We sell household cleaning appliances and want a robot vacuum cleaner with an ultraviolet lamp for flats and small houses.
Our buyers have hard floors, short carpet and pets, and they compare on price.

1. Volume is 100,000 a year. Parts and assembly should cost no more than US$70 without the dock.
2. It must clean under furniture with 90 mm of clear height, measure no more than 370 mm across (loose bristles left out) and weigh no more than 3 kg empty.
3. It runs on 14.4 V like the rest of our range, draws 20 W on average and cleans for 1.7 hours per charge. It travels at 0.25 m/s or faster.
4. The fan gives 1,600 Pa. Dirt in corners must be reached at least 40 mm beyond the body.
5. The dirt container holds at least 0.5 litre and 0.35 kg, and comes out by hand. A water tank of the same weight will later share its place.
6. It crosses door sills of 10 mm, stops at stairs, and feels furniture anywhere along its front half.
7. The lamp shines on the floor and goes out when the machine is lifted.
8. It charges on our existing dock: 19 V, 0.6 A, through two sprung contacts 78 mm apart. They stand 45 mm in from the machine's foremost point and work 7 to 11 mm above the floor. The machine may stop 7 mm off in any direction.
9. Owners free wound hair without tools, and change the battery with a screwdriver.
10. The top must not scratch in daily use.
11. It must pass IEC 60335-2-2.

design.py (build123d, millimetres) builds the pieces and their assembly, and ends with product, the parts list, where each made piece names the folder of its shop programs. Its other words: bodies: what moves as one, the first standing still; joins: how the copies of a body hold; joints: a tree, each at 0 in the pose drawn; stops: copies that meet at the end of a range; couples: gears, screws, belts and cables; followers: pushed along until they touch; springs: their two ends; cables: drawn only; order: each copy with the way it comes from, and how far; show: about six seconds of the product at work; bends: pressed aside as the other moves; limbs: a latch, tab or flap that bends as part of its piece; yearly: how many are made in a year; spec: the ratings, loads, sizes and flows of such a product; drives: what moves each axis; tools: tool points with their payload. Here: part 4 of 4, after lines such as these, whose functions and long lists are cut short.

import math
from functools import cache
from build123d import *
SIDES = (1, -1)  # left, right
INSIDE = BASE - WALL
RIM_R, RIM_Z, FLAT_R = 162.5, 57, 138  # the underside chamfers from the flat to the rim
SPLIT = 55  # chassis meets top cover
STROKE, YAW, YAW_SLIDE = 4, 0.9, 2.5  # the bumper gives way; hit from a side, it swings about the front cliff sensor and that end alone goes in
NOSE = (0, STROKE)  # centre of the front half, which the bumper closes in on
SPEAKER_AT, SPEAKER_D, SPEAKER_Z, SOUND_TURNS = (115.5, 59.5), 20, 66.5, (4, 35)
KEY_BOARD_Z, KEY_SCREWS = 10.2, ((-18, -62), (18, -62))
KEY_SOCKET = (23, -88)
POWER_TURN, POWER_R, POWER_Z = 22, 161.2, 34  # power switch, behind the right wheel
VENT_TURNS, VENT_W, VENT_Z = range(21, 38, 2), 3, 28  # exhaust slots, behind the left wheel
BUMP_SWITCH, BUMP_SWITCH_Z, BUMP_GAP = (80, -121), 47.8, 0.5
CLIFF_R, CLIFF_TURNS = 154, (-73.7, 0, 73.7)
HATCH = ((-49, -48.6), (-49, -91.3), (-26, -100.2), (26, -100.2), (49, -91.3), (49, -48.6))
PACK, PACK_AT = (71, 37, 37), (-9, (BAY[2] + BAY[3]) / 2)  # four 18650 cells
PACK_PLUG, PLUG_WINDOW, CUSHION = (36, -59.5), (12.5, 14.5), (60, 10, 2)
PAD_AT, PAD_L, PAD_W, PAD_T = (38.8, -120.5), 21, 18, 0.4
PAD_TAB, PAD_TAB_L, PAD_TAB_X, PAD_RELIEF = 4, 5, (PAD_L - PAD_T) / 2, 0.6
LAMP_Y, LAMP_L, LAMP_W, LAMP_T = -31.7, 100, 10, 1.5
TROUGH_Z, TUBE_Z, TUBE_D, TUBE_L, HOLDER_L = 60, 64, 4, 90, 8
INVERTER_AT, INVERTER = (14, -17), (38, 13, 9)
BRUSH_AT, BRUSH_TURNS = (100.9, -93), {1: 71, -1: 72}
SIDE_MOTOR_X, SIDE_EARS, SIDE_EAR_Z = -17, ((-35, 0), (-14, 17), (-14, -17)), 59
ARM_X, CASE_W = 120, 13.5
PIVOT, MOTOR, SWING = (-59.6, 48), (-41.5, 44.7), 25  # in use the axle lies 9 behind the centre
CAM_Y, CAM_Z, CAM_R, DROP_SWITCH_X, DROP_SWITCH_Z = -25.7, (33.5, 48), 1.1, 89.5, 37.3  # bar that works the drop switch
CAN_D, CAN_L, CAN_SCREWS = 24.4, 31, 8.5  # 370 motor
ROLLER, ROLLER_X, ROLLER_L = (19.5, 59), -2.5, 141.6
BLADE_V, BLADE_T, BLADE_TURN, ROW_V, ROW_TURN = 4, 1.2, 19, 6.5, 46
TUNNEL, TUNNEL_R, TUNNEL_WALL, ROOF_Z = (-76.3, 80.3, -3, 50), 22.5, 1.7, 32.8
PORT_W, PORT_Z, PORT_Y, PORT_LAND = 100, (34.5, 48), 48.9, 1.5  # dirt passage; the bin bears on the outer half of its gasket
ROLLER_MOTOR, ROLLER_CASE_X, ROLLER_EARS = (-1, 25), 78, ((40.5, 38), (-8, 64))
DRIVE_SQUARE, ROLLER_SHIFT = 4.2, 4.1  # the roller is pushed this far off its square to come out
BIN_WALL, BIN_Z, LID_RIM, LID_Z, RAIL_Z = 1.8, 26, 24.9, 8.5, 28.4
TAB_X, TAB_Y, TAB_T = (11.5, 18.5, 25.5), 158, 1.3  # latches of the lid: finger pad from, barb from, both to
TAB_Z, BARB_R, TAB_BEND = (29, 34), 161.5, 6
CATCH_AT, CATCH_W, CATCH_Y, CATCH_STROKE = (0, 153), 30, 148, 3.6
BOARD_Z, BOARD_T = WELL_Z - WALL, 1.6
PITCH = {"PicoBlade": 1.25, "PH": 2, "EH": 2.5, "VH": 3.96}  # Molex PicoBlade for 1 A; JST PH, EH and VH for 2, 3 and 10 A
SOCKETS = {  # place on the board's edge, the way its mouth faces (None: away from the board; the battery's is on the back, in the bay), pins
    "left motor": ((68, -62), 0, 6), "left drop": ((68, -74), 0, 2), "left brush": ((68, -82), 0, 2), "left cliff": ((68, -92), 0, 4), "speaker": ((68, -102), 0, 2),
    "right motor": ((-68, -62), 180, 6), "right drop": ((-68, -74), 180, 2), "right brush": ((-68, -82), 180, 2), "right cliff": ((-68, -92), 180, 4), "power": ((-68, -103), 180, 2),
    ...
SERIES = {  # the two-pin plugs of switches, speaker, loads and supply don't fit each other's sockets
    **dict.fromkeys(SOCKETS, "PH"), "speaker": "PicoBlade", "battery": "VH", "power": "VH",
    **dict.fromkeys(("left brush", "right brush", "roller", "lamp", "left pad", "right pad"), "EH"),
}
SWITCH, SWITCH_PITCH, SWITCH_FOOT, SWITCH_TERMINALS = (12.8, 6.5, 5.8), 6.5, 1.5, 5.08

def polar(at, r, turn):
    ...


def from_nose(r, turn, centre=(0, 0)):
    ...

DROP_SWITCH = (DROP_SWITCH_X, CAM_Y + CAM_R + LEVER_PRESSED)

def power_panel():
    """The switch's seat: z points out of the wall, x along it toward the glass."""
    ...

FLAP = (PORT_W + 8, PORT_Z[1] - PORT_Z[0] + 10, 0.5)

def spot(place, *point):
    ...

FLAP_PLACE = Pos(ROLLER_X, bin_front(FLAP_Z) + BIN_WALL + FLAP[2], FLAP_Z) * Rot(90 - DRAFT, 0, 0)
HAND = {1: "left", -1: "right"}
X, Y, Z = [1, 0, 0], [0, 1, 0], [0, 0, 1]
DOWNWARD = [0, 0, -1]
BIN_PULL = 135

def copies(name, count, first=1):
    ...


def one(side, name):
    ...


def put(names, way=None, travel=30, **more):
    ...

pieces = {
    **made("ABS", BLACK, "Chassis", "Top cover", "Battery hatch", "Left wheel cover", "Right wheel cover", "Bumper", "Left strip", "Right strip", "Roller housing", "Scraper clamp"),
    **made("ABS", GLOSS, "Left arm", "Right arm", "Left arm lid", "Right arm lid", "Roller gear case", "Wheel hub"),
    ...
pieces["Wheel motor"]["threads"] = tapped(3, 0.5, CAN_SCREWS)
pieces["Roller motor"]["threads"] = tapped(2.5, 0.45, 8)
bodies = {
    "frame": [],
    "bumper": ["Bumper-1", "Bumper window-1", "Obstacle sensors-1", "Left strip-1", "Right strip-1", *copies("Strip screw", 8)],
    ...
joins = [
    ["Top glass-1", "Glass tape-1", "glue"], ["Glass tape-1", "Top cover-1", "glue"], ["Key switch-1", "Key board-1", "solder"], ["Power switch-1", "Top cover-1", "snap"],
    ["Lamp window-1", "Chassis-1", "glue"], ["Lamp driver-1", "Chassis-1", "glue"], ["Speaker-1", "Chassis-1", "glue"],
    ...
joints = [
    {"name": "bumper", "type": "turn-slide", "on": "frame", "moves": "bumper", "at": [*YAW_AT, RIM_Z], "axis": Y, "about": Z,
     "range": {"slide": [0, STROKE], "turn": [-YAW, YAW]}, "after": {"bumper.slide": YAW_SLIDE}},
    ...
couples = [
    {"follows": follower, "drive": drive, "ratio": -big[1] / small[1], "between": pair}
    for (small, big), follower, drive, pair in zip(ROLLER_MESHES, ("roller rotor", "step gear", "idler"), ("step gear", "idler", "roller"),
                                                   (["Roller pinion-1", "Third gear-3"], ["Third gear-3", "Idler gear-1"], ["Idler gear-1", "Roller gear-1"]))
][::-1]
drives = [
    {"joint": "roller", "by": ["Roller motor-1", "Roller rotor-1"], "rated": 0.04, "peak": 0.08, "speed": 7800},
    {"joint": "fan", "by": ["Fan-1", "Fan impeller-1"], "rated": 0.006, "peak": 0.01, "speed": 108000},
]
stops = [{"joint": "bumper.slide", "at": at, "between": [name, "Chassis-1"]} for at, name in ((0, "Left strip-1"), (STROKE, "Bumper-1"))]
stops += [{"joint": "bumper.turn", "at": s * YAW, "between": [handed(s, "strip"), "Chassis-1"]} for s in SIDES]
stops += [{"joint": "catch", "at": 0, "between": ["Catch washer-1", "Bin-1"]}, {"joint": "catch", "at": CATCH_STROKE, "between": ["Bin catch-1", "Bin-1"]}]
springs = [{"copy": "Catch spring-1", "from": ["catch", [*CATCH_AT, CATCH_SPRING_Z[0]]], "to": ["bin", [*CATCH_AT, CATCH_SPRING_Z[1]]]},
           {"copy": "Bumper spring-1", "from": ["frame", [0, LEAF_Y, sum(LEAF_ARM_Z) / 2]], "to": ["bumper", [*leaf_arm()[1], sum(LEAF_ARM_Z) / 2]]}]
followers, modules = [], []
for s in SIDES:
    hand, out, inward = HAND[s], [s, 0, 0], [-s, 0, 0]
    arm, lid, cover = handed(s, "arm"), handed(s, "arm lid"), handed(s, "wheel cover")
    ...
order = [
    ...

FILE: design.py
    {"group": "lamp", "steps": [put("Lamp-1"), put("Lamp holder-1", X, 15), put("Lamp holder-2", [-1, 0, 0], 15)]},
    {"group": "roller drive", "steps": [
        put("Roller gear case-1"), put("Roller bush-1", X), put(["Gear pin-7", "Gear pin-8"], [-1, 0, 0]), put(["Roller motor-1", "Roller rotor-1"], X),
        *(put(names, [-1, 0, 0]) for names in (copies("Roller motor screw", 2), "Roller pinion-1", "Third gear-3", "Idler gear-1", "Roller gear-1", "Roller gear lid-1", copies("Gear lid screw", 3)))]},
    {"group": "roller module", "steps": [put("Roller housing-1"), put("@roller drive", [-1, 0, 0], 60), put(copies("Gear case screw", 2), [-1, 0, 0]), put("Inlet gasket-1", Y)]},
    {"group": "roller", "steps": [
        put("Roller core-1"), put("Roller plug-1", [-1, 0, 0]),
        *(put(f"{name}-{k + 1}", [0, *polar((0, 0), 1, 90 - BLADE_TURN + turn + 180 * k)]) for name, turn in (("Bristle row", ROW_TURN), ("Roller blade", 0)) for k in (0, 1)),
        put("Roller cap-1", X), put("Roller pin-1", X)]},
    {"group": "guard", "steps": [put("Roller guard-1"), put("Scraper-1", DOWNWARD), put("Scraper clamp-1", DOWNWARD), put(copies("Guard screw", 4), Z), put(copies("Guard wire", 2), Z)]},
    {"group": "duct", "steps": [put("Suction duct-1"), put("Outlet gasket-1", Y)]},
    {"group": "key", "steps": [put("Key board-1"), put(["Key switch-1", "Key plunger-1"], DOWNWARD)]},
    {"group": "top", "steps": [
        put("Top cover-1"), put("Glass tape-1", DOWNWARD), put("Top glass-1", DOWNWARD), put("Button-1", Z, 60), put("@key", Z, 60), put(copies("Key board screw", 2), Z, 60),
        put("Exhaust duct-1", Z, 60), put(copies("Exhaust screw", 2), Z, 60), put(["Power switch-1", "Power rocker-1"], [*polar((0, 0), 1, 180 - POWER_TURN), 0])]},
    {"group": "bumper", "steps": [put("Bumper-1"), put("Bumper window-1", Y), put("Obstacle sensors-1", Y)]},
    {"group": "screen", "steps": [put("Screen frame-1"), put("Screen mesh-1", DOWNWARD)]},
    {"group": "bin lid", "steps": [put("Bin lid-1"), put("Lid seal-1", Z), put("Filter seal-1", Z), put("Filter-1", Z), put("@screen", Z)]},
    {"group": "hatch", "steps": [put("Battery hatch-1"), put("Battery cushion-1", DOWNWARD)]},
    {"group": "bin", "steps": [
        put("Bin-1"), put("Inlet flap-1", path=[[0, 3, 0], [0, 0, -40]]), put("Catch spring-1", DOWNWARD, 40), put("Bin catch-1", DOWNWARD, 40), put("Catch washer-1", Z), put("Catch screw-1", Z),
        put("@bin lid", DOWNWARD), put("Hinge pin-1", X, 40), put("Hinge pin-2", [-1, 0, 0], 40)]},
    put("Chassis-1"),
    put(copies("Charging pad", 2), Z), put(copies("Cliff sensor", 3), Z), put("@lamp", Z), put("Lamp window-1", Z), put("Lamp driver-1", DOWNWARD, 60), put("Speaker-1", DOWNWARD, 60),
    put("@caster", Z, 60), put("Caster clip-1", path=[[0, -8, 0], [0, 0, -30]]), put("@caster wheel", Z),
    *(put([one(s, "Side drive"), one(s, "Side drive stub")], DOWNWARD, 70) for s in SIDES), put(copies("Side drive screw", 6), DOWNWARD, 60),
    *(put(f"@{HAND[s]} module", Z, 80) for s in SIDES), put(copies("Wheel cover screw", 8), Z),
    *(put([one(s, name), one(s, f"{name} lever")], DOWNWARD, 50) for name in ("Drop switch", "Bumper switch") for s in SIDES), put(copies("Switch screw", 4), DOWNWARD, 50),
    put("@roller module", DOWNWARD, 70), put(copies("Housing screw", 4), DOWNWARD, 70),
    put(copies("Arm spring", 2), in_place="threaded"),  # hooked into the horn and stretched to the post
    put(copies("Spring screw", 2), DOWNWARD),  # its head clamps the loop
    put("Bumper spring-1", DOWNWARD), put(copies("Leaf screw", 2), DOWNWARD),
    put("Main board-1", DOWNWARD), put(copies("Board screw", 4), DOWNWARD),
    put(["Fan-1", "Fan impeller-1"], DOWNWARD, 50), put(copies("Fan screw", 3), DOWNWARD), put("@duct", DOWNWARD), put(copies("Duct screw", 2), DOWNWARD),
    put("@bin", Y, BIN_PULL),
    put("@top", DOWNWARD, 70), put(copies("Body screw", 8), Z, 70),
    put("@bumper", [0, -1, 0], 190), put("Left strip-1", Z), put("Right strip-1", Z), put(copies("Strip screw", 8), Z),
    put("Battery-1", Z, 50), put("@hatch", turn={"at": [0, HATCH[0][1], INSIDE], "axis": [-1, 0, 0], "angle": 8}, path=[[0, -3.2, 0.45], [0, 0, 30]]), put(copies("Hatch screw", 2), Z),
    put("@roller", path=[[ROLLER_SHIFT, 0, 0], [0, 0, 50]]), put("@guard", Z), *(put(f"@{HAND[s]} side brush", Z) for s in SIDES),
]


CORES = [f"{colour} rubber" for colour in ("red", "black", "yellow", "white", "blue", "green")]


def core(d, finish, points, start, end=None, body="frame"):
    """A wire through points on the frame, the first of which may lie on another body; start and end give its way at the ends."""
    at = [Vector(*p) for p in points]
    legs = [(b - a).normalized() for a, b in zip(at, at[1:])]
    ways = [Vector(*start), *(a + b for a, b in zip(legs, legs[1:])), Vector(*end) if end else legs[-1]]
    rounded = lambda v: [round(c, 3) for c in v]
    return {"d": d, "finish": finish, "through": [["frame" if k else body, rounded(p), rounded(way.normalized())] for k, (p, way) in enumerate(zip(at, ways))]}


def lead(socket, start, apart, *points, d=0.9, body="frame", colours=None):
    """Cores side by side, from terminals that lie apart to a socket of the main board. Each lead ends in a keyed plug that isn't drawn"""
    (at, way, pins), back = SOCKETS[socket], socket == "battery"
    colours, level = colours or (CORES * 2)[:pins], BOARD_Z + 9 if back else BOARD_Z - BOARD_T - 2
    end, row = (Vector(*(DOWNWARD if back else Z)), Vector(*Y)) if way is None else (Vector(*polar((0, 0), -1, way)), Vector(*polar((0, 0), 1, way + 90)))
    path = [*(Vector(*p) for p in points), Vector(*at, level) + (end * (7 if SERIES[socket] == "VH" else 2) if way is not None else Vector())]
    steps = [row * PITCH[SERIES[socket]]]
    for before, after in zip(path[-3::-1], path[:1:-1]):
        leg = (after - before).normalized()
        steps.insert(0, (steps[0] - leg * steps[0].dot(leg)).normalized() * d)
    steps.insert(0, Vector(*apart) * math.copysign(1, steps[0].dot(Vector(*apart))))
    return [core(d, colour, [p + step * (k - (len(colours) - 1) / 2) for p, step in zip(path, steps)], start, end, body) for k, colour in enumerate(colours)]


# Supply
#   VBAT 14.4 V from the pack through the 6.3 A fuse and the power switch; 1.4 A in use, 5.2 A with every motor at its limit
#   VDOCK 19 V 0.6 A from the two pads to a MAX1873, which gives the pack 0.5 A up to 16.8 V. It runs without the controller, so it wakes a pack that has cut off
#   +3V3 0.5 A from a step-down converter, for controller, gyroscope, radio, encoders and sensors
#   There is no emergency stop: the power switch cuts VBAT, and with it every drive
# Loads and inputs, each on the socket of that name
#   left and right motor: a DRV8871 bridge each, limited to 1 A; the same lead carries the Hall encoder
#   roller (0.5 A, cut off at 1.4 A), left and right brush (0.1 A, cut off at 0.3 A): a low-side MOSFET each, with a diode and a shunt that shows a jam
#   fan: VBAT 1 A, with speed command and tachometer to the controller
#   left and right drop: closed while the wheel carries; an open one stops the motors, and opens a MOSFET in series with the lamp driver (0.15 A)
#   lamp: one more MOSFET in that series, which the controller opens when a cliff sensor loses the floor
#   cliff, eyes: emitters at 20 mA each on one MOSFET, and an input for each receiver; bump, key: inputs of the controller; speaker: class-D amplifier
ALONG_RIM = ((151.5, 42, 36), (154, 31, 35), (147, 22, 33), (141, 11, 32), (141, -20, 30), (139, -55, 24), (120, -88, 19), (90, -102, 19))  # behind the screw well, clear of wheel and spring
cables = [
    *lead("battery", (0.6, 0.8, 0), (0, 0, 1.6), (PACK_AT[0] + PACK[0] / 2, -78, 58), (35, -80, 49), (38, -78, 39), (39, -71, 45), (38, -75, 56), (36, -69, 62), (36, -61, 58), (*PACK_PLUG, 49), (*PACK_PLUG, 41), d=1.6),  # long enough to plug in with the pack outside
    *lead("roller", X, (0, -6.8, 16.9), (-35.5, *ROLLER_MOTOR), (-31, -3, 17), (-35, -13, 13), (-43, -27, 14), (-49, -43, 19), d=1.2),
    *lead("fan", (-0.9, -0.3, 0), Z, (-4.5, -20, 42), (-18, -24, 42), (-32, -28, 36), (-37, -41, 21)),
    *lead("key", X, Y, (KEY_SOCKET[0] - 2, KEY_SOCKET[1], KEY_BOARD_Z - 1.5), (34, -92, 9), (52, -103, 9.5), (76, -103, 10), (86, -92, 10), (76, -81, 10), (52, -85, 9.5)),  # slack to lift the cover
    *lead("lamp", X, (0, 4, 0), (33, -17, 66), (43, -17, 56), (47, -26, 34), (44.5, -42, 20.5)),
    *lead("front cliff", DOWNWARD, X, (0, -150, SPLIT + 0.2), (-6, -151, 43), (-15, -150, 31), (-20, -146, 22)),
    *lead("eyes", (-0.6, 0.6, -0.5), Z, (*from_nose(154.4, 27), 23), (56, -139, 13), (34, -145, 12), (22, -146, 17), body="bumper"),
    *lead("speaker", DOWNWARD, (3, 0, 0), (*SPEAKER_AT, SPEAKER_Z - 2.6), (119, 56, 57), (130, 53, 58), (143, 48, 53), *ALONG_RIM),
    *lead("power", (-0.4, -0.9, 0), (0, 0, 5), spot(power_panel(), 2.5, 0, -16), (-142, 46.5, 33), *((-x, y, z) for x, y, z in ALONG_RIM), d=1.6),
]
for s in SIDES:
    hand, terminals = HAND[s], (SWITCH_TERMINALS, 0, 0)
    side = lambda *points: [(s * x, y, z) for x, y, z in points]
    cables += [
        *lead(f"{hand} motor", (-s, 0, 0), Z, *side((ARM_X - CAN_L - 7, -51, 43), (74, -57, 43), (75, -68, 36), (83, -68, 26), (77, -62, 19.4)), body=f"{hand} arm"),
        *lead(f"{hand} drop", DOWNWARD, terminals, *side((DROP_SWITCH_X + SWITCH_TERMINALS / 2, DROP_SWITCH[1] + 4, DROP_SWITCH_Z - 3.5), (93.5, -16, 26), (92, -32, 19), (90, -60, 18), (80, -74, 19.4))),
        *lead(f"{hand} brush", DOWNWARD, (3, 0, 0), *side((BRUSH_AT[0] + SIDE_MOTOR_X + 4, -87, 44), (87, -85, 33), (79, -82, 21))),
        *lead(f"{hand} cliff", DOWNWARD, Y, *side((*from_nose(CLIFF_R, CLIFF_TURNS[-1], NOSE), SPLIT + 0.2), (146, -44, 43), (137, -68, 31), (116, -85, 25), (90, -92, 19.4))),
        *lead(f"{hand} bump", DOWNWARD, terminals, *side((BUMP_SWITCH[0] + SWITCH_TERMINALS / 2, BUMP_SWITCH[1] + 4, BUMP_SWITCH_Z - 3.5), (82, -118, 35), (76, -129, 26), (66, -136, 20))),
        *lead(f"{hand} pad", DOWNWARD, X, *side((PAD_AT[0] + PAD_TAB_X - 2.5, PAD_AT[1], INSIDE - PAD_T), (47, -124, 50), (42, -139, 33), (38, -146, 24)), d=1.4, colours=[CORES[s < 0]]),
        core(1.2, CORES[3], [(INVERTER_AT[0] + 8 + s * 4, INVERTER_AT[1], INSIDE - INVERTER[2]), *side((34, -23, 50), (45, -30.5, 51), (TUBE_L / 2 + 2, LAMP_Y, 57), (TUBE_L / 2 + 1, LAMP_Y, TUBE_Z))], DOWNWARD),
    ]

cleaning = lambda wheels, turns: {"left wheel": -wheels[0], "right wheel": -wheels[1], "left brush": 360 * turns, "right brush": 360 * turns, "roller": -720 * turns, "fan": 1440 * turns}
product = {
    "name": "Robot vacuum cleaner with ultraviolet lamp",
    "yearly": 100000,
    "pieces": pieces, "bodies": bodies, "joins": joins, "joints": joints, "couples": couples, "drives": drives, "stops": stops,
    "followers": followers, "springs": springs, "bends": [["Bumper spring-1", "Bumper-1"]], "cables": cables, "order": order,
    "limbs": [{"name": "flap", "of": "Inlet flap-1", "box": [[-FLAP[0], 5, -1], [FLAP[0], FLAP[1] + 1, 2]], "at": spot(FLAP_PLACE, 0, 5, 0), "axis": [-1, 0, 0], "range": [0, 60]},
              *({"name": f"{HAND[s]} latch", "of": "Bin lid-1", "box": [[min(x), TAB_Y - 2.5, LID_Z + BIN_WALL + 0.5], [max(x), RIM_R, TAB_Z[1] + 1]],
                 "at": [sum(x) / 2, TAB_Y - 1, LID_Z + BIN_WALL + 0.5], "axis": X, "range": [0, TAB_BEND]} for s in SIDES for x in [(s * (TAB_X[0] - 0.6), s * (TAB_X[2] + 0.6))])],
    "tools": [{"on": "Bin-1", "at": [0, 100, 48], "payload_kg": 0.35}],  # a full bin, or the water of the tank that takes its place
    "show": [
        {"move": {"left arm": -SWING, "right arm": -SWING}, "seconds": 0.7},
        {"light": True, "seconds": 0.2},
        {"move": cleaning((720, 720), 3), "seconds": 2, "steady": True},
        {"move": {"bumper.slide": STROKE}, "seconds": 0.2},
        {"move": {**cleaning((360, 1080), 5), "bumper.slide": 0, "caster": 100, "caster roller": 720}, "seconds": 1.3, "steady": True},
        {"light": False, "seconds": 0.1},
        {"move": {"left arm": 0, "right arm": 0, "catch": CATCH_STROKE}, "seconds": 0.5},
        {"move": {"bin": BIN_PULL}, "seconds": 0.9},
    ],
    "spec": {"grams": 2700,
             "volts": 14.4, "watts": 20, "run_hours": 1.7,
             "flows": [{"of": "air", "bar": 0.016, "in": [ROLLER_X, TUNNEL[3], sum(PORT_Z) / 2], "out": [*polar((0, 0), RIM_R - 1.2, VENT_TURNS[4]), 42], "open": {"flap": 60}}]},
}
